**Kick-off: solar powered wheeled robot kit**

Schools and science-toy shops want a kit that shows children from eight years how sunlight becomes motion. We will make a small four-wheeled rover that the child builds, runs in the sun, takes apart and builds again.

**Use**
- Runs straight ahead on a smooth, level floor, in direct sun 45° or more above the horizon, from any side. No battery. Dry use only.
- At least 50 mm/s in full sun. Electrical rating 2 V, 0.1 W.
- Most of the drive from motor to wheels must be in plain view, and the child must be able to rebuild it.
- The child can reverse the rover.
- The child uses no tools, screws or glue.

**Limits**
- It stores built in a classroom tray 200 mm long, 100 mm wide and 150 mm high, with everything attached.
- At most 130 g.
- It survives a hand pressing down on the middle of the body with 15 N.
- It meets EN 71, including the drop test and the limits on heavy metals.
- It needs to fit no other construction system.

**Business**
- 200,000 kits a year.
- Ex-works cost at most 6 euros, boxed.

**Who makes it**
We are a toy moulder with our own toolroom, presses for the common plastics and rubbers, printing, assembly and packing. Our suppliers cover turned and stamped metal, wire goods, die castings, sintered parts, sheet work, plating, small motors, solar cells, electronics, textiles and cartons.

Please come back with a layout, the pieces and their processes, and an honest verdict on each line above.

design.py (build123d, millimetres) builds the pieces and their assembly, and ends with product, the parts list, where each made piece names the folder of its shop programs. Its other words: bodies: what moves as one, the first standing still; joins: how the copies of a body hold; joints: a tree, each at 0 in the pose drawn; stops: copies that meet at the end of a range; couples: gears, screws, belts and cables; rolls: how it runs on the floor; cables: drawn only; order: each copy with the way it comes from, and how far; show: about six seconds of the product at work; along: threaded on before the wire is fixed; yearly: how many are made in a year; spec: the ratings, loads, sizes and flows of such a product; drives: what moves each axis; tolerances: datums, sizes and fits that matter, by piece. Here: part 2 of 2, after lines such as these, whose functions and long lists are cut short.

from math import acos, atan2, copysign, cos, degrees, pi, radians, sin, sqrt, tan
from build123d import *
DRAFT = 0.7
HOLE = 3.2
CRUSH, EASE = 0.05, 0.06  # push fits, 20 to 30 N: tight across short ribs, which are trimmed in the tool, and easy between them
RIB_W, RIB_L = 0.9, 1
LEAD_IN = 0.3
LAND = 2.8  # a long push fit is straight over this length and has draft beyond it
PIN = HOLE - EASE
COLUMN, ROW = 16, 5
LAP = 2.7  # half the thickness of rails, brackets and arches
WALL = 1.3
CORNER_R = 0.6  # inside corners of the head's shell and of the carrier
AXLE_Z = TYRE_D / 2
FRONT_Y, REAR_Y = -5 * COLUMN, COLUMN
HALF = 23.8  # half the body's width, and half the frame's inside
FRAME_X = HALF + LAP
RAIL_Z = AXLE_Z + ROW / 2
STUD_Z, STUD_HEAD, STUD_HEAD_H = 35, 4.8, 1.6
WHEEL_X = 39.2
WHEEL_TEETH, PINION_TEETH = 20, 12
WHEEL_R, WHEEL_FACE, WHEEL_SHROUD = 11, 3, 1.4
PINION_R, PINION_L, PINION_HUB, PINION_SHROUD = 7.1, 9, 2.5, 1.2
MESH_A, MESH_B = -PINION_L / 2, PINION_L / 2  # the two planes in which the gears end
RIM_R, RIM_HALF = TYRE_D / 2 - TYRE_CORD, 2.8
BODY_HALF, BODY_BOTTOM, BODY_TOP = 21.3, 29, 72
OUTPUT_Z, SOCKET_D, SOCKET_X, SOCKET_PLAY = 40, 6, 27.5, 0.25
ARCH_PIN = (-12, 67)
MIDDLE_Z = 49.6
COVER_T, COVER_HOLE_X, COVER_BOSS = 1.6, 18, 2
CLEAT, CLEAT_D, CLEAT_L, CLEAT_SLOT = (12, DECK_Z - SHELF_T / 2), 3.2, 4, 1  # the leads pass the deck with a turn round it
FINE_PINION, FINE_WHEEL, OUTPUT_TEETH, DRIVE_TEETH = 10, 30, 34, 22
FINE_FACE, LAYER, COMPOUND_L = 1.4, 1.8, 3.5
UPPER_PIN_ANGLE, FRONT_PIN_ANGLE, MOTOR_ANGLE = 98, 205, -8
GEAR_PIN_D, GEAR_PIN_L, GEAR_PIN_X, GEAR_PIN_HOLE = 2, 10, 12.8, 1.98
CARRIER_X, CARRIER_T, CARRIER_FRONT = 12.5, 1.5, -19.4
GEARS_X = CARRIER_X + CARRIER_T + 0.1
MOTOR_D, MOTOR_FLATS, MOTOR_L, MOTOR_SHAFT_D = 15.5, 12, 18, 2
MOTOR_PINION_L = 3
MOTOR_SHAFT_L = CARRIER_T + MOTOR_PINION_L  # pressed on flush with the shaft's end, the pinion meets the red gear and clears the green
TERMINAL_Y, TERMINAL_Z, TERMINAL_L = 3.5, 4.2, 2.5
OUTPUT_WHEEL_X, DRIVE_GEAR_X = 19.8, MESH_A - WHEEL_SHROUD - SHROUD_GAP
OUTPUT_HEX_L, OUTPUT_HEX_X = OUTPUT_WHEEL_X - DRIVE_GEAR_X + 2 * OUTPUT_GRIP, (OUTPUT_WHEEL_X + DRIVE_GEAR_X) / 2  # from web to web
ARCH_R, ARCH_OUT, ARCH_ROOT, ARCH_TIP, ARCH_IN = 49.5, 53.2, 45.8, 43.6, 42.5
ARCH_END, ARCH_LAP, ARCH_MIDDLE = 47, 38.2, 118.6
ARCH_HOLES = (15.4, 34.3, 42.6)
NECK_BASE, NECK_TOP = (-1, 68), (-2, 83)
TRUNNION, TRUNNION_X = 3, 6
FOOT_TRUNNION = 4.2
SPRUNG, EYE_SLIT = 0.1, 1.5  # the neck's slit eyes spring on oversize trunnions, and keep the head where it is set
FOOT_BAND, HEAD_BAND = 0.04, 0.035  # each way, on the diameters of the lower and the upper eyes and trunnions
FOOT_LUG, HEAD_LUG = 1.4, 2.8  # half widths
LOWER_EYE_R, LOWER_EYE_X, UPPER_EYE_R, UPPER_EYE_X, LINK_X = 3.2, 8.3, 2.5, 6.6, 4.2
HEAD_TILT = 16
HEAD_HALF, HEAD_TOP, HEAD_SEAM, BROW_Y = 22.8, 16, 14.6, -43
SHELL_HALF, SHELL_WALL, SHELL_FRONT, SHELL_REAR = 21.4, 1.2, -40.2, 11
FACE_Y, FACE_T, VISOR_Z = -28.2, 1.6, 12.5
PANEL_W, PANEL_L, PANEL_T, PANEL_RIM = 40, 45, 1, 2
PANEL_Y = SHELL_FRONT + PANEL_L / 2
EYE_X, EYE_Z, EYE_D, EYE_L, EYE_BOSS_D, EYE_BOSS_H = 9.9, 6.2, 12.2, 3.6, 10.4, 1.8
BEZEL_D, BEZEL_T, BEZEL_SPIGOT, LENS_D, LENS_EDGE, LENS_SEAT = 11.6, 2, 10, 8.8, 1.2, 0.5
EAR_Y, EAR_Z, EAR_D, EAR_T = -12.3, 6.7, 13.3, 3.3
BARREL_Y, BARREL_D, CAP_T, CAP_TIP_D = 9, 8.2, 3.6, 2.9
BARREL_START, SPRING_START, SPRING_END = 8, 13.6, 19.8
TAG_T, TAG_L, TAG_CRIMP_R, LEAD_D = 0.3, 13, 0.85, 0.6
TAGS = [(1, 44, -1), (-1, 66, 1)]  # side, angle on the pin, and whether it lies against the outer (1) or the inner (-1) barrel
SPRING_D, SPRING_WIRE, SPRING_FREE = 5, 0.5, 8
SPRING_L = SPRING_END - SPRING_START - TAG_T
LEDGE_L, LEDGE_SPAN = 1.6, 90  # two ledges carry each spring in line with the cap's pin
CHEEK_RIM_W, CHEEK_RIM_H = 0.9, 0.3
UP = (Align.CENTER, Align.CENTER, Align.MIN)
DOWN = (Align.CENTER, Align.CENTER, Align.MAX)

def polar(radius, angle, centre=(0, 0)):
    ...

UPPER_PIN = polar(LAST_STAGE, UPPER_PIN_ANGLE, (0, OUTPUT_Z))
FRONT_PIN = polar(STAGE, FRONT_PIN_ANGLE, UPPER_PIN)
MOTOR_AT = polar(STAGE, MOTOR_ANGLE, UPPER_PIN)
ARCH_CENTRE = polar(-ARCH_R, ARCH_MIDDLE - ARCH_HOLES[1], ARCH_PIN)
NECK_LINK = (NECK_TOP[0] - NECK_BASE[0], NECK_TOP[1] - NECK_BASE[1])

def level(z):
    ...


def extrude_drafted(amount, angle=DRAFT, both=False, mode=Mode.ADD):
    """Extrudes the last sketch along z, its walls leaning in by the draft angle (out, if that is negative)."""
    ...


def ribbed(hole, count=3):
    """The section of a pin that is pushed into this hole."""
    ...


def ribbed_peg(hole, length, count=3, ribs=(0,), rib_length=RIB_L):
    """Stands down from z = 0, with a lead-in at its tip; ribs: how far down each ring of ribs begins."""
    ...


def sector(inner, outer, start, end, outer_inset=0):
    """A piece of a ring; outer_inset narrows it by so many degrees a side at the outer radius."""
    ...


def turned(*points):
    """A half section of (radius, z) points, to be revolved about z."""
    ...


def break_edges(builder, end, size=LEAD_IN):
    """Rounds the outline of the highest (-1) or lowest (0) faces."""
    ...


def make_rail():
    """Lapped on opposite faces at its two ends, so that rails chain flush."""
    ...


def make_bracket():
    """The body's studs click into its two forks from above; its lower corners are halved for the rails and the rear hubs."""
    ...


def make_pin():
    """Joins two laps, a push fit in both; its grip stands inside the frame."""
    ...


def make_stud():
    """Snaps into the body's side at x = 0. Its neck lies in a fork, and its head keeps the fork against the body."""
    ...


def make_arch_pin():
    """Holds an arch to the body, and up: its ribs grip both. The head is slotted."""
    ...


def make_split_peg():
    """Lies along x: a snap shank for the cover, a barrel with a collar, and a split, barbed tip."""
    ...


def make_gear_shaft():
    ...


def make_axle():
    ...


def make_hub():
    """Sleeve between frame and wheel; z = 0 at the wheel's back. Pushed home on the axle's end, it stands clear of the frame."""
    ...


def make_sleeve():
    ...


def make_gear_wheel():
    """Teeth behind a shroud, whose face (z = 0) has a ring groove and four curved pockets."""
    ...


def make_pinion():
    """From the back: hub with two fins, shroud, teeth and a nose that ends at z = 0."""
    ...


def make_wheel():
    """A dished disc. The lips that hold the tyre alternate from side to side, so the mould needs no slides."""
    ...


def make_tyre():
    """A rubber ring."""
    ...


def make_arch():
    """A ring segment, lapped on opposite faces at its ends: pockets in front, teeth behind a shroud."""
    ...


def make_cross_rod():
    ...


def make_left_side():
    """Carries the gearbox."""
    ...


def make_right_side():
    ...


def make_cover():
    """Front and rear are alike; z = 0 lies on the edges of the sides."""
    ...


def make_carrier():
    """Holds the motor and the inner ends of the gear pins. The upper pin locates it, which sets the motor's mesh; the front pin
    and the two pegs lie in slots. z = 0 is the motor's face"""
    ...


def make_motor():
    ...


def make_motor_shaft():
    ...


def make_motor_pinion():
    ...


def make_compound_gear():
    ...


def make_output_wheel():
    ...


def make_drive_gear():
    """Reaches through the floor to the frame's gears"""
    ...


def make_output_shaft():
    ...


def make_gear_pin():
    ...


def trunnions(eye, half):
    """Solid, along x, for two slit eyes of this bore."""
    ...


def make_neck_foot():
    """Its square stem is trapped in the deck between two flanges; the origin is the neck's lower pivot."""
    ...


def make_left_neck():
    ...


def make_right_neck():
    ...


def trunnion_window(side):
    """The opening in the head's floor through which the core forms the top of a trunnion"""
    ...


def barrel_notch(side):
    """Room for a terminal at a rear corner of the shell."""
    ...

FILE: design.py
def make_head_shell():
    """The black tub: visor, face, chin, and the lug that the neck holds."""
    inside, floor = SHELL_HALF - SHELL_WALL, HEAD_SEAM - PANEL_T
    outer = [(SHELL_FRONT, HEAD_SEAM), (SHELL_FRONT, VISOR_Z), (FACE_Y, VISOR_Z), (FACE_Y + 0.15, 2), (-23, -1), (2, 3.5),
             (8, 6.7), (SHELL_REAR - 0.1, 9.4), (SHELL_REAR, HEAD_SEAM)]
    inner = [(SHELL_FRONT, HEAD_SEAM), (SHELL_FRONT, floor), (FACE_Y + FACE_T, floor), (FACE_Y + FACE_T + 0.15, 2.7),
             (-22.7, 0.4), (1.5, 4.7), (7.3, 7.8),
             (SHELL_REAR - SHELL_WALL - 0.1, 10), (SHELL_REAR - SHELL_WALL, HEAD_SEAM)]
    with BuildPart() as shell:
        with BuildSketch(Plane.YZ) as profile:
            Polygon(*outer, align=None)
            fillet(profile.vertices().filter_by(lambda v: v.Y < 8), 3)
        extrude(amount=SHELL_HALF, both=True)
        with BuildSketch(Plane.YZ):  # a wedge under the visor, of which a gusset stays at each end
            Polygon((SHELL_FRONT, VISOR_Z), (FACE_Y + 0.5, 10.6), (FACE_Y + 0.5, VISOR_Z), align=None)
        extrude(amount=SHELL_HALF, both=True)
        with BuildPart(mode=Mode.SUBTRACT) as shade:
            with BuildSketch(Plane.YZ):
                Polygon((BROW_Y, VISOR_Z), *outer[2:4], (BROW_Y, 2), align=None)
            extrude(amount=inside, both=True)
            fillet(shade.edges(), CORNER_R)
        with BuildSketch(level(HEAD_SEAM)):
            Rectangle(2 * SHELL_HALF, 100)
        extrude_drafted(-20, mode=Mode.INTERSECT)
        with BuildPart(mode=Mode.SUBTRACT) as tub:
            with BuildSketch(Plane.YZ) as profile:
                Polygon(*inner, align=None)
                fillet(profile.vertices().filter_by(lambda v: v.Y < VISOR_Z), 3 - SHELL_WALL)
            extrude(amount=inside, both=True)
            with BuildSketch(level(HEAD_SEAM)):
                Rectangle(2 * inside, 100)
            extrude_drafted(-20, mode=Mode.INTERSECT)
            walls = tub.faces().sort_by(Axis.X)
            fillet((walls[0].edges() + walls[-1].edges()).filter_by(lambda e: e.center().Z < VISOR_Z), CORNER_R)
            with BuildSketch(level(floor)):  # ribs under the panel
                with Locations((inside, -8), (-inside, -8)):
                    Rectangle(3.6, 0.9)
            extrude_drafted(-12, -DRAFT, mode=Mode.SUBTRACT)
        with BuildSketch(Plane.YZ):
            Circle(2.3)
            Polygon((-2.25, 0), (2.25, 0), (2.4, 4.2), (-2.4, 3.4), align=None)
        extrude(amount=HEAD_LUG, both=True)
        with Locations((0, 0, -0.6)):  # cored
            Cone(0.9, 1.1, 6, align=UP, mode=Mode.SUBTRACT)
        for side in (1, -1):
            add(trunnion_window(side), mode=Mode.SUBTRACT)
            add(barrel_notch(side), mode=Mode.SUBTRACT)
        add(trunnions(TRUNNION, TRUNNION_X))
        bosses = EYE_BOSS_D / 2, VISOR_Z + 0.5, 0, 0, EYE_BOSS_H + 1, Mode.ADD
        hollows = EYE_BOSS_D / 2 - WALL, HEAD_SEAM, FACE_T, DRAFT, EYE_BOSS_H + 0.5, Mode.SUBTRACT  # behind the eye bosses
        for radius, top, start, lean, depth, mode in (bosses, hollows):
            with BuildSketch(Plane((0, FACE_Y - EYE_BOSS_H + start, EYE_Z), (1, 0, 0), (0, -1, 0)).rotated((lean, 0, 0))):
                with Locations((EYE_X, 0), (-EYE_X, 0)):
                    Circle(radius)
                    Polygon((-radius + 0.01, -0.3), (radius - 0.01, -0.3), (radius + 0.2, top - EYE_Z), (-radius - 0.2, top - EYE_Z), align=None)
            extrude(amount=depth, dir=(0, 1, 0), mode=mode)
        with Locations(*[Location((x, FACE_Y - EYE_BOSS_H, EYE_Z), (90, 0, 0)) for x in (EYE_X, -EYE_X)]):
            Cylinder(HOLE / 2, FACE_T + 0.2, align=DOWN, mode=Mode.SUBTRACT)
        with Locations((0, EAR_Y, EAR_Z)):
            Cylinder(HOLE / 2, 2 * HEAD_HALF, rotation=(0, 90, 0), mode=Mode.SUBTRACT)
    return shell.part


def barrel_bore(side):
    """Grips a cap's pin in the outer barrel, and guides its tip in the inner one."""
    with BuildPart(mode=Mode.PRIVATE) as bore:
        with Locations(Location((side * BARREL_START, BARREL_Y, HEAD_SEAM), (0, side * 90, 0))):
            Cone(CAP_TIP_D / 2 + 0.03, HOLE / 2, SPRING_END - BARREL_START, align=UP)
        with Locations(Location((side * SPRING_END, BARREL_Y, HEAD_SEAM), (0, side * 90, 0))):
            Cylinder(HOLE / 2, HEAD_HALF - SPRING_END, align=UP)
    return bore.part


def make_head_frame():
    """The yellow top: window, ribbed brow, cheeks, and two pairs of terminal barrels."""
    cheek_in, skirt, r = SHELL_HALF + 0.1, SHELL_FRONT - 0.2, BARREL_D / 2
    seam, coil, ledge = BARREL_START + 2.8, SPRING_D / 2, (LEDGE_L - 0.5) / 2
    cheek = [(BROW_Y, HEAD_SEAM), (-41.3, 12.9), (-28.6, 11.3), (-27, 4.2), (-25.6, 3.5), (-9, 3.5), (-0.3, 4.8), (6.4, HEAD_SEAM)]
    with BuildPart() as frame:
        for side in (1, -1):
            with BuildSketch(Plane.YZ.offset(side * cheek_in)):
                Polygon(*cheek, align=None)
            extrude(amount=side * (HEAD_HALF - cheek_in))
        with BuildSketch(level(HEAD_SEAM)):
            with GridLocations(HEAD_HALF + cheek_in, 0, 2, 1):
                Rectangle(HEAD_HALF - cheek_in, 100)
        extrude_drafted(-12, mode=Mode.INTERSECT)
        for side in (1, -1):  # raised rim along each cheek's edge, from the brow to the ear
            with BuildSketch(Plane.YZ.offset(side * (HEAD_HALF - 0.5))) as rim:
                Polygon(*cheek, align=None)
                offset(rim.sketch_local, -CHEEK_RIM_W, kind=Kind.INTERSECTION, mode=Mode.SUBTRACT)
                with Locations((EAR_Y - EAR_D / 2, HEAD_SEAM - CHEEK_RIM_W - 0.1)):
                    Rectangle(-BROW_Y, HEAD_SEAM, align=Align.MAX, mode=Mode.INTERSECT)
            extrude(amount=side * (0.5 + CHEEK_RIM_H))
        with BuildSketch(level(HEAD_SEAM)):
            half = [(HEAD_HALF, BROW_Y), (HEAD_HALF, BARREL_Y), (SPRING_END + 0.2, BARREL_Y), (SPRING_END + 0.2, 5.6),
                    (SPRING_START - 0.2, 5.6), (SPRING_START - 0.2, SHELL_REAR)]
            Polygon(*half, *[(-x, y) for x, y in half[::-1]], align=None)
        extrude(amount=HEAD_TOP - HEAD_SEAM)
        break_edges(frame, -1)
        with BuildSketch(level(HEAD_SEAM)):
            with Locations((0, PANEL_Y)):
                RectangleRounded(PANEL_W - 2 * PANEL_RIM + 0.4, PANEL_L - 2 * PANEL_RIM + 0.4, 0.6)
        extrude(amount=HEAD_TOP - HEAD_SEAM, mode=Mode.SUBTRACT)
        with Locations((0, skirt, HEAD_SEAM)):
            Box(2 * cheek_in + 0.4, 1, HEAD_SEAM - VISOR_Z, align=(Align.CENTER, Align.MAX, Align.MAX))
        with BuildSketch(*[Plane.YZ.offset(x) for x in (-15.4, -4, 4, 15.4)]):  # brow ribs, each with a toe under the skirt
            Polygon((BROW_Y + 0.1, HEAD_SEAM), (BROW_Y + 0.9, VISOR_Z - 0.2), (skirt - 1.1, VISOR_Z - 0.3), (skirt - 0.9, VISOR_Z - 1),
                    (skirt - 0.1, VISOR_Z - 1), (skirt - 0.1, HEAD_SEAM), align=None)
        extrude(amount=0.5, both=True)
        with BuildSketch(level(HEAD_SEAM)):  # barrels, the inner with a seam; their faces slope away to lead a tag under the spring
            with Locations((0, BARREL_Y)):
                Polygon((BARREL_START, 1), (BARREL_START + 0.1, r - 1.3), (BARREL_START + 1.6, r), (seam - 0.2, r), (seam, r - 0.2), (seam + 0.2, r),
                        (SPRING_START - 0.4, r), (SPRING_START, coil), (SPRING_START, 1), align=None)
                Polygon((SPRING_END, 1), (SPRING_END, coil), (SPRING_END + 0.4, r), (HEAD_HALF - 0.1, r), (HEAD_HALF, 1), align=None)
            mirror(about=Plane.YZ)
        revolve(axis=Axis((0, BARREL_Y, HEAD_SEAM), (1, 0, 0)))
        with BuildSketch(*[Plane.YZ.offset(side * x) for side in (1, -1) for x in (SPRING_START + ledge, SPRING_END - ledge)]):
            with Locations((BARREL_Y, HEAD_SEAM)):
                add(sector(coil + 0.1, r - 0.2, 270 - LEDGE_SPAN / 2, 270 + LEDGE_SPAN / 2))
        extrude(amount=LEDGE_L - ledge, both=True)
        with BuildSketch(Plane.YZ):
            with Locations((EAR_Y, EAR_Z)):
                Circle(HOLE / 2)
        extrude(amount=HEAD_HALF, both=True, mode=Mode.SUBTRACT)
        for side in (1, -1):
            add(barrel_bore(side), mode=Mode.SUBTRACT)
    return frame.part


def make_panel():
    """Cells potted in resin on a board, with two solder pads behind."""
    with BuildPart() as panel:
        Box(PANEL_W, PANEL_L, PANEL_T, align=DOWN)
        with BuildSketch():
            RectangleRounded(PANEL_W - 2 * PANEL_RIM, PANEL_L - 2 * PANEL_RIM, 1.6)
        extrude(amount=1.7)
        break_edges(panel, -1, 1.2)
        with Locations((14.5, 4, -PANEL_T), (-14.5, 4, -PANEL_T)):
            Cylinder(1.5, 0.8, align=DOWN)
    return panel.part


def make_eye_barrel():
    with BuildPart() as barrel:
        revolve(turned((0, 0), (EYE_D / 2 - 0.1, 0), (EYE_D / 2, EYE_L), (BEZEL_SPIGOT / 2, EYE_L), (BEZEL_SPIGOT / 2, WALL), (0, WALL)), Axis.Z)
        add(ribbed_peg(HOLE, 3, rib_length=FACE_T - LEAD_IN))
    return barrel.part


def make_eye_bezel():
    with BuildPart() as bezel:
        Cylinder(BEZEL_D / 2, BEZEL_T, align=UP)
        break_edges(bezel, -1, 0.7)
        add(ribbed_peg(BEZEL_SPIGOT, 2.1, 6))
        Cylinder(BEZEL_SPIGOT / 2 - 1.2, 3 * BEZEL_T, mode=Mode.SUBTRACT)
        with Locations((0, 0, LENS_SEAT)):
            Cylinder(LENS_D / 2, BEZEL_T, align=UP, mode=Mode.SUBTRACT)
    return bezel.part


def make_eye_lens():
    r, crown = (LENS_D - EASE) / 2 - 0.02, 2.2
    with BuildPart() as lens:
        with BuildSketch(Plane.XZ):
            with BuildLine():
                Polyline((0, crown), (0, LENS_EDGE), (r, LENS_EDGE))
                TangentArc((0, crown), (r, LENS_EDGE), tangent=(1, 0))
            make_face()
        revolve(axis=Axis.Z)
        with Locations((0, 0, LENS_EDGE)):
            add(ribbed_peg(LENS_D, LENS_EDGE, 6))
    return lens.part


def make_ear():
    """Its peg pins the frame's cheek to the shell."""
    peg, hollow = 3.2, 1.7
    with BuildPart() as ear:
        revolve(turned((0, hollow), (EAR_D / 2 - WALL, hollow), (EAR_D / 2 - WALL, 0), (EAR_D / 2, 0), (EAR_D / 2, EAR_T - 1),
                       (EAR_D / 2 - 1, EAR_T), (4.6, EAR_T), (4.5, EAR_T - 0.3), (0, EAR_T - 0.3)), Axis.Z)
        with Locations((0, 0, hollow)):
            add(ribbed_peg(HOLE, peg + hollow, 2, rib_length=hollow + HEAD_HALF - SHELL_HALF + RIB_L))
    return ear.part


def terminal_cap(bars):
    """Its pin keeps the spring, and stays in when the leads are pulled; bars are the angles of the grooves that show the pole."""
    length, r = HEAD_HALF - BARREL_START - 2, BARREL_D / 2
    with BuildPart(mode=Mode.PRIVATE) as cap:
        revolve(turned((0, -length), (CAP_TIP_D / 2 - LEAD_IN, -length), (CAP_TIP_D / 2, LEAD_IN - length), (HOLE / 2 - 0.08, -LAND), (0, -LAND)), Axis.Z)
        Cylinder(PIN / 2, LAND, align=DOWN)
        extrude(ribbed(HOLE), -RIB_L)
        revolve(turned((0, 0), (r, 0), (r, CAP_T - 1.1), (r - 1.1, CAP_T), (0, CAP_T)), Axis.Z)
        with BuildSketch(level(CAP_T)):
            for angle in bars:
                Rectangle(4.8, 1, rotation=angle)
        extrude(amount=-0.5, mode=Mode.SUBTRACT)
    return cap.part


def make_plus_cap():
    with BuildPart() as cap:
        add(terminal_cap((0, 90)))
    return cap.part


def make_minus_cap():
    with BuildPart() as cap:
        add(terminal_cap((0,)))
    return cap.part


def make_terminal_spring():
    with BuildPart() as spring:
        Cylinder(SPRING_D / 2, SPRING_L, align=UP)
        Cylinder(SPRING_D / 2 - SPRING_WIRE, SPRING_L, align=UP, mode=Mode.SUBTRACT)
    return spring.part


def make_tag():
    """Fork tag, which slides under a spring and straddles the cap's pin; the crimps for wire and insulation lie along +x."""
    with BuildPart() as tag:
        with BuildSketch():
            Circle(SPRING_D / 2)
            Rectangle(TAG_L - 1, 1.2, align=(Align.MIN, Align.CENTER))
            with Locations((-SPRING_D / 2, 0)):
                SlotCenterToCenter(SPRING_D, HOLE, mode=Mode.SUBTRACT)
        extrude(amount=TAG_T)
        for end, radius in ((TAG_L - 2.6, 0.65), (TAG_L, TAG_CRIMP_R)):
            with Locations((end - 0.9, 0, radius + 0.05)):
                Cylinder(radius, 1.8, rotation=(0, 90, 0))
    return tag.part


# ---------------------------------------------------------------- places

def across(x, y=0, z=0, turn=0):
    """A piece's z along +x, its x along the rover."""
    return Pos(x, y, z) * Plane.YZ.location * Rot(0, 0, turn)


def outward(side, x, y, z, turn=0):
    """As across, with the piece's z pointing out of the left (1) or right (-1) side."""
    return across(side * x, y, z, turn) * Rot(0, 90 - 90 * side, 0)


def pushed_in(way, x, y, z):
    """A pin in the face that lies here, with its tip toward +x (1) or -x (-1)."""
    return Pos(x, y, z) * Rot(0, 0, 90 - 90 * way) * Rot(90, 0, 0)


def meshed(turn, teeth, direction, mate_teeth):
    """The turn of a gear that meshes with one at this turn, and lies in that direction from it."""
    return direction + 180 + (180 - teeth * (turn - direction)) / mate_teeth


# The frame's shafts from the nose back: place, and the plane of its gear wheel and of its pinion.
TRAIN = [(FRONT_Y + k * COLUMN, *planes) for k, planes in enumerate(
    [(None, MESH_A), (MESH_A, MESH_B), (MESH_B, None), (None, MESH_B), (MESH_B, None), (MESH_A, MESH_B)])]
MESHES = [(PINION_TEETH, WHEEL_TEETH), (PINION_TEETH, WHEEL_TEETH), (WHEEL_TEETH, PINION_TEETH), (PINION_TEETH, WHEEL_TEETH),
          (WHEEL_TEETH, PINION_TEETH)]
TURNS = [0]
for ahead, behind in MESHES:
    TURNS.append(meshed(TURNS[-1], ahead, 0, behind))
OUTPUT_TURN = meshed(TURNS[-1], WHEEL_TEETH, 90, DRIVE_TEETH)
GREEN_TURN = meshed(OUTPUT_TURN, OUTPUT_TEETH, UPPER_PIN_ANGLE, FINE_PINION)
PALE_TURN = meshed(GREEN_TURN, FINE_WHEEL, FRONT_PIN_ANGLE, FINE_PINION)
RED_TURN = meshed(PALE_TURN, FINE_WHEEL, FRONT_PIN_ANGLE - 180, FINE_PINION)
MOTOR_TURN = meshed(RED_TURN, FINE_WHEEL, MOTOR_ANGLE, FINE_PINION)
HEAD = Pos(0, *NECK_TOP) * Rot(-HEAD_TILT, 0, 0)
SIDES = (1, -1)


def on_shaft(k, x):
    return across(x, TRAIN[k][0], AXLE_Z, TURNS[k])


def sleeve_places(k):
    _, wheel, pinion = TRAIN[k]
    start = wheel - WHEEL_SHROUD - WHEEL_FACE if wheel else pinion - PINION_L
    return on_shaft(k, pinion or wheel), on_shaft(k, start) * Rot(180, 0, 0)


def tag_place(side, angle, against):
    """On a cap's pin, with its flat back on the outer (1) or the inner (-1) barrel."""
    x = SPRING_END if against > 0 else SPRING_START
    return HEAD * across(side * x, BARREL_Y, HEAD_SEAM, angle) * Rot(90 + 90 * side * against, 0, 0)


def eye_place(side, forward):
    return HEAD * Pos(side * EYE_X, FACE_Y - EYE_BOSS_H - forward, EYE_Z) * Rot(90, 0, 0)


if __name__ == "__main__":
    rail, bracket, pin, stud, arch, arch_pin, rod = make_rail(), make_bracket(), make_pin(), make_stud(), make_arch(), make_arch_pin(), make_cross_rod()
    axle, shaft, hub, wheel, tyre, sleeve = make_axle(), make_gear_shaft(), make_hub(), make_wheel(), make_tyre(), make_sleeve()
    gear_wheel, pinion, compound, gear_pin, cover, peg = make_gear_wheel(), make_pinion(), make_compound_gear(), make_gear_pin(), make_cover(), make_split_peg()
    barrel, bezel, lens, ear, spring, tag = make_eye_barrel(), make_eye_bezel(), make_eye_lens(), make_ear(), make_terminal_spring(), make_tag()
    corners = [(side, y) for y in (FRONT_Y, REAR_Y) for side in SIDES]
    assembly = Compound(children=[
        *[outward(side, FRAME_X, 0, 0) * bracket for side in SIDES],  # Bracket
        *[across(side * FRAME_X, -k * COLUMN, RAIL_Z, 90 - 90 * side) * rail for side in SIDES for k in (2, 4)],  # Rail
        *[pushed_in(side, side * HALF, -k * COLUMN, AXLE_Z + ROW) * pin for side in SIDES for k in (1, 3)],  # Pin
        *[pushed_in(-side, side * HALF, y, STUD_Z) * Rot(90, 0, 0) * stud for side in SIDES for y in (-COLUMN, COLUMN)],  # Stud
        *[Pos(0, y, AXLE_Z) * axle for y in (FRONT_Y, REAR_Y)],  # Axle
        *[Pos(0, TRAIN[k][0], AXLE_Z) * Rot(TURNS[k], 0, 0) * shaft for k in range(1, 6)],  # Gear shaft
        *[on_shaft(k, TRAIN[k][2]) * pinion for k in (0, 1, 3, 5)],  # Pinion
        *[on_shaft(k, TRAIN[k][1]) * gear_wheel for k in (1, 2, 5)],  # Gear wheel
        on_shaft(4, TRAIN[4][1]) * gear_wheel,  # Black gear wheel-1
        *[place * sleeve for k in range(6) for place in sleeve_places(k)],  # Sleeve
        *[outward(side, WHEEL_X - RIM_HALF, y, AXLE_Z) * hub for side, y in corners],  # Hub
        *[outward(side, WHEEL_X, y, AXLE_Z) * wheel for side, y in corners],  # Wheel
        *[outward(side, WHEEL_X, y, AXLE_Z) * tyre for side, y in corners],  # Tyre
        *[across(side * FRAME_X, *ARCH_CENTRE, ARCH_MIDDLE) * Rot(90 - 90 * side, 0, 0) * arch for side in SIDES],  # Arch
        *[Pos(0, *polar(ARCH_R, ARCH_MIDDLE + angle, ARCH_CENTRE)) * rod for angle in ARCH_HOLES[:2]],  # Cross rod
        *[pushed_in(-side, side * (FRAME_X + LAP), *ARCH_PIN) * arch_pin for side in SIDES],  # Arch pin
        across(0) * make_left_side(),  # Left side-1
        across(0) * make_right_side(),  # Right side-1
        *[Rot(0, 0, turn) * Pos(0, -BODY_HALF, 0) * Rot(90, 0, 0) * cover for turn in (0, 180)],  # Cover
        *[across(COVER_HOLE_X, BODY_HALF + COVER_T, z) * peg for z in (MIDDLE_Z, MIDDLE_Z - ROW)],  # Split peg
        across(CARRIER_X) * make_carrier(),  # Carrier-1
        across(CARRIER_X, *MOTOR_AT) * make_motor(),  # Motor-1
        across(CARRIER_X, *MOTOR_AT) * make_motor_shaft(),  # Motor shaft-1
        across(CARRIER_X + MOTOR_SHAFT_L - MOTOR_PINION_L, *MOTOR_AT, MOTOR_TURN) * make_motor_pinion(),  # Motor pinion-1
        *[across(GEAR_PIN_X, *at) * gear_pin for at in (UPPER_PIN, FRONT_PIN)],  # Gear pin
        across(GEARS_X, *UPPER_PIN, RED_TURN) * compound,  # Red gear-1
        across(GEARS_X + LAYER, *FRONT_PIN, PALE_TURN) * compound,  # Pale gear-1
        across(GEARS_X + 2 * LAYER, *UPPER_PIN, GREEN_TURN) * compound,  # Green gear-1
        across(OUTPUT_WHEEL_X, 0, OUTPUT_Z, OUTPUT_TURN) * make_output_wheel(),  # Output wheel-1
        across(OUTPUT_HEX_X, 0, OUTPUT_Z, OUTPUT_TURN) * make_output_shaft(),  # Output shaft-1
        across(DRIVE_GEAR_X, 0, OUTPUT_Z, OUTPUT_TURN) * Rot(180, 0, 0) * make_drive_gear(),  # Drive gear-1
        Pos(0, *NECK_BASE) * Rot(90, 0, 0) * make_neck_foot(),  # Neck foot-1
        across(0, *NECK_BASE) * make_left_neck(),  # Left neck-1
        across(0, *NECK_BASE) * make_right_neck(),  # Right neck-1
        HEAD * make_head_shell(),  # Head shell-1
        HEAD * make_head_frame(),  # Head frame-1
        HEAD * Pos(0, PANEL_Y, HEAD_SEAM) * make_panel(),  # Solar panel-1
        *[eye_place(side, 0) * barrel for side in SIDES],  # Eye barrel
        *[eye_place(side, EYE_L) * bezel for side in SIDES],  # Eye bezel
        *[eye_place(side, EYE_L + LENS_SEAT) * lens for side in SIDES],  # Eye lens
        *[HEAD * outward(side, HEAD_HALF, EAR_Y, EAR_Z) * ear for side in SIDES],  # Ear
        HEAD * outward(-1, HEAD_HALF, BARREL_Y, HEAD_SEAM) * make_plus_cap(),  # Plus cap-1
        HEAD * outward(1, HEAD_HALF, BARREL_Y, HEAD_SEAM) * make_minus_cap(),  # Minus cap-1
        *[HEAD * outward(side, SPRING_START + TAG_T * (against < 0), BARREL_Y, HEAD_SEAM) * spring for side, _, against in TAGS],  # Terminal spring
        *[tag_place(*at) * tag for at in TAGS],  # Tag
    ])


YELLOW, GREY, BLACK, OCHRE = "#f8ab08 plastic", "#98a1a6 plastic", "#17171a plastic", "#cf8d10 plastic"
ABS, POM = "ABS", "acetal (POM)"
MADE = [  # name, folder, material, finish
    ("Bracket", "bracket", ABS, YELLOW),
    ("Rail", "rail", ABS, YELLOW),
    ("Pin", "pin", ABS, GREY),
    ("Stud", "stud", ABS, GREY),
    ("Axle", "axle", ABS, GREY),
    ("Gear shaft", "gear_shaft", ABS, GREY),
    ("Sleeve", "sleeve", ABS, GREY),
    ("Pinion", "pinion", POM, BLACK),
    ("Gear wheel", "gear_wheel", ABS, YELLOW),
    ("Black gear wheel", "gear_wheel", ABS, BLACK),
    ("Hub", "hub", ABS, GREY),
    ("Wheel", "wheel", ABS, YELLOW),
    ("Tyre", "tyre", "rubber NR", "black rubber"),
    ("Arch", "arch", ABS, BLACK),
    ("Cross rod", "cross_rod", ABS, GREY),
    ("Arch pin", "arch_pin", ABS, GREY),
    ("Split peg", "split_peg", ABS, GREY),
    ("Left side", "left_side", ABS, YELLOW),
    ("Right side", "right_side", ABS, YELLOW),
    ("Cover", "cover", ABS, "clear orange"),
    ("Carrier", "carrier", ABS, BLACK),
    ("Motor pinion", "motor_pinion", POM, "white plastic"),
    ("Red gear", "compound_gear", POM, "#d8321e plastic"),
    ("Pale gear", "compound_gear", POM, "#f2e3a0 plastic"),
    ("Green gear", "compound_gear", POM, "#5cb82e plastic"),
    ("Output wheel", "output_wheel", POM, OCHRE),
    ("Drive gear", "drive_gear", POM, OCHRE),
    ("Output shaft", "output_shaft", "mild steel S235", "zinc steel"),
    ("Neck foot", "neck_foot", ABS, BLACK),
    ("Left neck", "left_neck", ABS, YELLOW),
    ("Right neck", "right_neck", ABS, YELLOW),
    ("Head shell", "head_shell", ABS, BLACK),
    ("Head frame", "head_frame", ABS, YELLOW),
    ("Ear", "ear", ABS, YELLOW),
    ("Eye barrel", "eye_barrel", ABS, YELLOW),
    ("Eye bezel", "eye_bezel", ABS, BLACK),
    ("Eye lens", "eye_lens", ABS, "#2aa5dc plastic"),
    ("Plus cap", "plus_cap", ABS, YELLOW),
    ("Minus cap", "minus_cap", ABS, YELLOW),
    ("Terminal spring", "terminal_spring", "spring steel", "tin"),
]
MOTOR = f"brushed solar motor 15.5 x 12 x 18, shaft 2 x {MOTOR_SHAFT_L}, 2 V 52 mA, 1760 rpm"
SHAFTS = ["front axle", "shaft 1", "shaft 2", "shaft 3", "shaft 4", "shaft 5"]
SHAFT_GEARS = [["Pinion-1"], ["Gear wheel-1", "Pinion-2"], ["Gear wheel-2"], ["Pinion-3"], ["Black gear wheel-1"], ["Gear wheel-3", "Pinion-4"]]
SHAFT_COPIES = ["Axle-1", *[f"Gear shaft-{k}" for k in range(1, 6)]]
NECK_RANGE, TILT_RANGE = [-51, 46], [-60, 42]


def copies(name, *numbers):
    return [f"{name}-{n}" for n in numbers]


def threaded(k):
    """What is pushed on shaft k, from its collar outward: the axle has it on the right, the gear shafts on the left."""
    return [f"Sleeve-{2 * k + 2}", *SHAFT_GEARS[k], f"Sleeve-{2 * k + 1}"][::-1 if k else 1]


def road_wheels(*numbers):
    return [copy for name in ("Hub", "Wheel", "Tyre") for copy in copies(name, *numbers)]


def hinge(name, y, z, on="frame", **more):
    return {"name": name, "type": "hinge", "on": on, "moves": name, "at": [0, y, z], "axis": [1, 0, 0], **more}


def gears(follows, drive, follower, driver, follower_teeth, driver_teeth):
    return {"follows": follows, "drive": drive, "ratio": -driver_teeth / follower_teeth, "between": [follower, driver]}


def put(names, way=None, travel=None):
    names = [names] if isinstance(names, str) else names
    return {"put": names, "from": list(way), "travel": travel} if way else {"put": names}


def in_head(x, y, z):
    return list((HEAD * Pos(x, y, z)).position)


def head_way(angle):
    """A direction in the head's side view."""
    return [0, *polar(1, angle - HEAD_TILT)]


def held(band, *at):
    """A diameter with this band each way, by a point on its skin."""
    return {"at": list(at), "size": [-band, band]}


def neck_eyes(side):
    y, z = NECK_LINK
    return {"features": [held(FOOT_BAND, FOOT_TRUNNION / 2, 0, side * LINK_X), held(HEAD_BAND, y + TRUNNION / 2, z, side * LINK_X)]}


def trunnion_pair(eye, band):
    return {"features": [held(band, side * LINK_X, (eye + SPRUNG) / 2, 0) for side in SIDES]}


def tag_end(side, angle, against):
    return list((tag_place(side, angle, against) * Pos(TAG_L, 0, TAG_CRIMP_R + 0.05)).position)


def motor_lead(at, finish, loop):
    """From a tag, over its loop, a turn and a quarter round the cleat, which takes a pull, and over the motor to a terminal."""
    side, angle, _ = at
    y, back, top = MOTOR_AT[0] - side * TERMINAL_Y, CARRIER_X - MOTOR_L, MOTOR_AT[1] + MOTOR_FLATS / 2
    x, r = CLEAT_L / 2 + 0.5 + side, (CLEAT_D + CLEAT_SLOT) / 2
    return {"d": LEAD_D, "finish": finish, "through": [
        ["head", tag_end(*at), head_way(angle)], *loop,
        *[["frame", [x - 0.18 * k, *polar(r, -90 * k, CLEAT)], [0, *polar(1, -90 * k - 90)]] for k in range(6)],
        ["frame", [back + 2.5, 8.2 - 1.6 * side, top + 1.5], [-1, -0.2 * side - 0.2, 0]],
        ["frame", [back - 0.7 * TERMINAL_L, y, MOTOR_AT[1] + TERMINAL_Z + 0.2], [0, 0, -1]]]}


def panel_lead(side, finish):
    """From the spring that it is soldered to, under the frame's edge, to a pad of the panel."""
    angle = 210
    coil = in_head(side * (SPRING_START + SPRING_END) / 2, *polar(SPRING_D / 2, angle, (BARREL_Y, HEAD_SEAM)))
    pad = in_head(side * 14.5, PANEL_Y + 4, HEAD_SEAM - PANEL_T - 0.8)
    return {"d": LEAD_D, "finish": finish, "through": [["head", coil, head_way(angle)], ["head", pad, head_way(110)]]}


LEFT, RIGHT, AHEAD, BEHIND, ABOVE = (1, 0, 0), (-1, 0, 0), (0, -1, 0), (0, 1, 0), (0, 0, 1)
HEAD_PARTS = ["Head shell-1", "Head frame-1", "Solar panel-1", "Plus cap-1", "Minus cap-1", *copies("Tag", 1, 2),
              *[copy for name in ("Eye barrel", "Eye bezel", "Eye lens", "Ear", "Terminal spring") for copy in copies(name, 1, 2)]]

# Pins and the two pieces that each holds together
PINNED = [
    ("Pin-1", "Bracket-1", "Rail-1"), ("Pin-2", "Rail-1", "Rail-2"), ("Pin-3", "Rail-3", "Bracket-2"), ("Pin-4", "Rail-4", "Rail-3"),
    ("Arch pin-1", "Left side-1", "Arch-1"), ("Arch pin-2", "Right side-1", "Arch-2"),
]
SNAPPED = [
    *[(f"Stud-{k}", other) for k in (1, 2) for other in ("Left side-1", "Bracket-1")],
    *[(f"Stud-{k}", other) for k in (3, 4) for other in ("Right side-1", "Bracket-2")],
    ("Split peg-1", "Cover-2"), ("Split peg-2", "Cover-2"),
]

product = {
    "name": "Solar robot kit, built as the rover",
    "yearly": 200000,
    "pieces": {
        **{name: {"folder": folder, "material": material, "finish": finish} for name, folder, material, finish in MADE},
        "Motor": {"bought": MOTOR, "material": "steel", "finish": "zinc steel", "grams": 11},
        "Motor shaft": {"bought": MOTOR, "material": "steel", "finish": "steel", "grams": 0.6},
        "Solar panel": {"bought": "resin solar panel 45 x 40, 2 V 100 mA", "material": "epoxy", "finish": "#141a38 plastic", "grams": 7},
        "Gear pin": {"bought": "ISO2338 2x10"},
        "Tag": {"bought": "crimp fork tag 3.2 for 0.05 mm2 wire", "material": "brass", "finish": "tin", "grams": 0.1},
    },
    "bodies": {
        "frame": ["Bracket-1"],
        "front axle": [SHAFT_COPIES[0], *threaded(0), *road_wheels(1, 2)],
        **{SHAFTS[k]: [SHAFT_COPIES[k], *threaded(k)] for k in range(1, 6)},
        "rear axle": ["Axle-2", *road_wheels(3, 4)],
        "output": ["Output shaft-1", "Output wheel-1", "Drive gear-1"],
        "green gear": ["Green gear-1"], "pale gear": ["Pale gear-1"], "red gear": ["Red gear-1"],
        "rotor": ["Motor shaft-1", "Motor pinion-1"],
        "neck": ["Left neck-1", "Right neck-1"],
        "head": HEAD_PARTS,
    },

    "joins": [[a, b, "snap"] for a, b in SNAPPED] + [[a, b, "press"] for a, b in [
        *[(pin, other) for pin, *others in PINNED for other in others],
        *[(copy, SHAFT_COPIES[k]) for k in range(6) for copy in threaded(k)],
        *[(f"Hub-{k}", other) for k in (1, 2, 3, 4) for other in (f"Axle-{(k + 1) // 2}", f"Wheel-{k}")],
        *[(f"Tyre-{k}", f"Wheel-{k}") for k in (1, 2, 3, 4)],
        *[(rod, arch) for rod in copies("Cross rod", 1, 2) for arch in copies("Arch", 1, 2)],
        ("Left side-1", "Right side-1"), ("Carrier-1", "Left side-1"), ("Motor-1", "Carrier-1"), ("Motor pinion-1", "Motor shaft-1"),
        *[(cover, side) for cover in copies("Cover", 1, 2) for side in ("Left side-1", "Right side-1")],
        *[(pin, "Left side-1") for pin in copies("Gear pin", 1, 2)],
        ("Output wheel-1", "Output shaft-1"), ("Drive gear-1", "Output shaft-1"), ("Left neck-1", "Right neck-1"),
        *[pair for k in (1, 2) for pair in ((f"Eye barrel-{k}", "Head shell-1"), (f"Eye bezel-{k}", f"Eye barrel-{k}"),
                                            (f"Eye lens-{k}", f"Eye bezel-{k}"),
                                            (f"Ear-{k}", "Head shell-1"), (f"Ear-{k}", "Head frame-1"))],
        ("Plus cap-1", "Head frame-1"), ("Minus cap-1", "Head frame-1"),
    ]],
    "joints": [
        *[hinge(name, TRAIN[k][0], AXLE_Z) for k, name in enumerate(SHAFTS)],
        hinge("rear axle", REAR_Y, AXLE_Z),
        hinge("output", 0, OUTPUT_Z),
        hinge("green gear", *UPPER_PIN), hinge("pale gear", *FRONT_PIN), hinge("red gear", *UPPER_PIN), hinge("rotor", *MOTOR_AT),
        hinge("neck", *NECK_BASE, range=NECK_RANGE, holds_by=["Neck foot-1", "Left neck-1"]),
        hinge("head", *NECK_TOP, on="neck", range=TILT_RANGE, holds_by=["Head shell-1", "Left neck-1"]),
    ],
    "stops": [
        {"joint": "neck", "at": NECK_RANGE[0], "between": ["Head shell-1", "Cover-2"]},
        {"joint": "neck", "at": NECK_RANGE[1], "between": ["Ear-1", "Cover-1"]},
        {"joint": "head", "at": TILT_RANGE[0], "between": ["Head shell-1", "Left neck-1"]},
        {"joint": "head", "at": TILT_RANGE[1], "between": ["Head shell-1", "Cover-1"]},
    ],
    "couples": [
        *[gears(SHAFTS[k + 1], SHAFTS[k], SHAFT_GEARS[k + 1][-1 if k == 4 else 0], SHAFT_GEARS[k][-1], behind, ahead)
          for k, (ahead, behind) in enumerate(MESHES)],
        gears("output", SHAFTS[5], "Drive gear-1", "Gear wheel-3", DRIVE_TEETH, WHEEL_TEETH),
        gears("green gear", "output", "Green gear-1", "Output wheel-1", FINE_PINION, OUTPUT_TEETH),
        gears("pale gear", "green gear", "Pale gear-1", "Green gear-1", FINE_PINION, FINE_WHEEL),
        gears("red gear", "pale gear", "Red gear-1", "Pale gear-1", FINE_PINION, FINE_WHEEL),
        gears("rotor", "red gear", "Motor pinion-1", "Red gear-1", FINE_PINION, FINE_WHEEL),
    ],
    # 0.25 mN m at 1760 rpm, and 0.58 mN m stalled on the panel's 100 mA, through 50 to 1: 35 rpm, 70 mm/s.
    # The gearbox passes on 59% and the dry frame train 44%, so the axle gets 26%; a level floor asks about 1 mN m of it.
    "drives": [{"joint": "front axle", "by": ["Motor-1", "Motor shaft-1"], "rated": 0.0033, "peak": 0.0076, "speed": 210}],
    "rolls": {"along": [0, -1, 0], "wheels": [["front axle", "Tyre-1"], ["rear axle", "Tyre-3"]], "driven_by": "front axle"},
    # One rail: the panel, 2 V and 100 mA in full sun, feeds the motor (52 mA) directly; there is no driver, sensor or switch.
    # Plus, on the right: panel pad, short red lead, spring, tag, long black lead, motor.
    # Minus, on the left: motor, long red lead, tag, spring, short black lead, panel pad.
    # Shade on the panel or a pulled tag stops the rover; swapping the tags reverses it.
    "cables": [
        motor_lead(TAGS[0], "red plastic", [
            ["head", [16.5, 52, 108.5], [0.1, 1, 0]], ["frame", [16.5, 66, 98], [-0.1, 0, -1]],
            ["frame", [11, 50, 81], [-0.3, -1, -0.55]], ["frame", [5, 27, 70.5], [-0.2, -1, -0.5]]]),
        motor_lead(TAGS[1], "black plastic", [
            ["head", [-15, 37, 119], [0.3, 1, 0]], ["frame", [-9.5, 44, 105], [0.2, -0.25, -1]],
            ["frame", [-4, 30, 80], [0.15, -0.65, -1]], ["frame", [-0.5, 19.5, 67], [0.2, -0.9, -1]]]),
        panel_lead(1, "black plastic"),
        panel_lead(-1, "red plastic"),
    ],
    # The springs come soldered to the panel's leads, and the tags crimped to the motor's; they are put as pieces of their own
    "order": [
        {"group": "head", "steps": [
            put("Head frame-1"),
            put("Solar panel-1", head_way(270), 25),
            put(copies("Terminal spring", 1, 2), head_way(90), 12),
            put("Minus cap-1", LEFT, 18), put("Plus cap-1", RIGHT, 18),
            put("Head shell-1", head_way(270), 25),
            put("Ear-1", LEFT, 8), put("Ear-2", RIGHT, 8),
            *[put(copies(name, 1, 2), head_way(180), 20) for name in ("Eye barrel", "Eye bezel", "Eye lens")]]},
        {"group": "head and neck", "steps": [put("Left neck-1"), put("Neck foot-1", RIGHT, 16), put("@head", RIGHT, 40),
                                             put("Right neck-1", RIGHT, 35)]},
        {"group": "motor", "steps": [put("Carrier-1"), put(["Motor-1", "Motor shaft-1"], RIGHT, 16), put("Motor pinion-1", LEFT, 8)]},
        {"group": "body", "steps": [
            put("Left side-1"),
            put(copies("Gear pin", 1, 2), RIGHT, 30),
            *[put(name, RIGHT, 35) for name in ("Output wheel-1", "Green gear-1", "Pale gear-1", "Red gear-1", "Output shaft-1", "@motor",
                                                "Drive gear-1", "@head and neck", "Right side-1")],
            put("Cover-1", AHEAD, 25), put("Cover-2", BEHIND, 10),
            put(copies("Split peg", 1, 2), BEHIND, 8),
            put(copies("Stud", 1, 2), LEFT, 12), put(copies("Stud", 3, 4), RIGHT, 12)]},
        *[{"group": SHAFTS[k], "steps": [put(SHAFT_COPIES[k]), *[put(copy, RIGHT if k else LEFT, 65) for copy in threaded(k)]]} for k in range(6)],
        {"group": "left frame", "steps": [put("Bracket-1"), put("Rail-1", LEFT, 8), put("Rail-2", LEFT, 8), put(copies("Pin", 1, 2), RIGHT, 10)]},
        {"group": "arches", "steps": [put("Arch-2"), put(copies("Cross rod", 1, 2), LEFT, 10), put("Arch-1", LEFT, 10)]},
        *[{"group": f"wheel {k}", "steps": [put(f"Wheel-{k}"), put(f"Tyre-{k}", LEFT if k % 2 else RIGHT, 10),
                                            put(f"Hub-{k}", RIGHT if k % 2 else LEFT, 12)]} for k in (1, 2, 3, 4)],
        put("Bracket-2"), put("Rail-3", RIGHT, 8), put("Rail-4", RIGHT, 8), put(copies("Pin", 3, 4), LEFT, 10),
        *[put(f"@{SHAFTS[k]}", LEFT, 70) for k in (0, 1, 3, 5, 2, 4)],
        put("Axle-2", LEFT, 70),
        put("@left frame", LEFT, 20),
        put("@body", ABOVE, 20),
        *[put(f"@wheel {k}", LEFT if k % 2 else RIGHT, 12) for k in (1, 2, 3, 4)],
        put("@arches", AHEAD, 110),
        put("Arch pin-1", LEFT, 14), put("Arch pin-2", RIGHT, 14),
        *[put(f"Tag-{k + 1}", head_way(angle), 20) for k, (_, angle, _) in enumerate(TAGS)],
    ],
    "show": [
        {"move": {"neck": -25, "head": 25}, "seconds": 1},
        {"move": {"neck": 10, "head": -30}, "seconds": 1.2},
        {"move": {"front axle": 720}, "seconds": 3.4, "steady": True},
        {"move": {"neck": 0, "head": 0}, "seconds": 0.8},
    ],
    "tolerances": {"Left neck": neck_eyes(1), "Right neck": neck_eyes(-1),
                   "Neck foot": trunnion_pair(FOOT_TRUNNION, FOOT_BAND), "Head shell": trunnion_pair(TRUNNION, HEAD_BAND)},
    "spec": {"grams": 110, "volts": 2, "watts": 0.1},
}
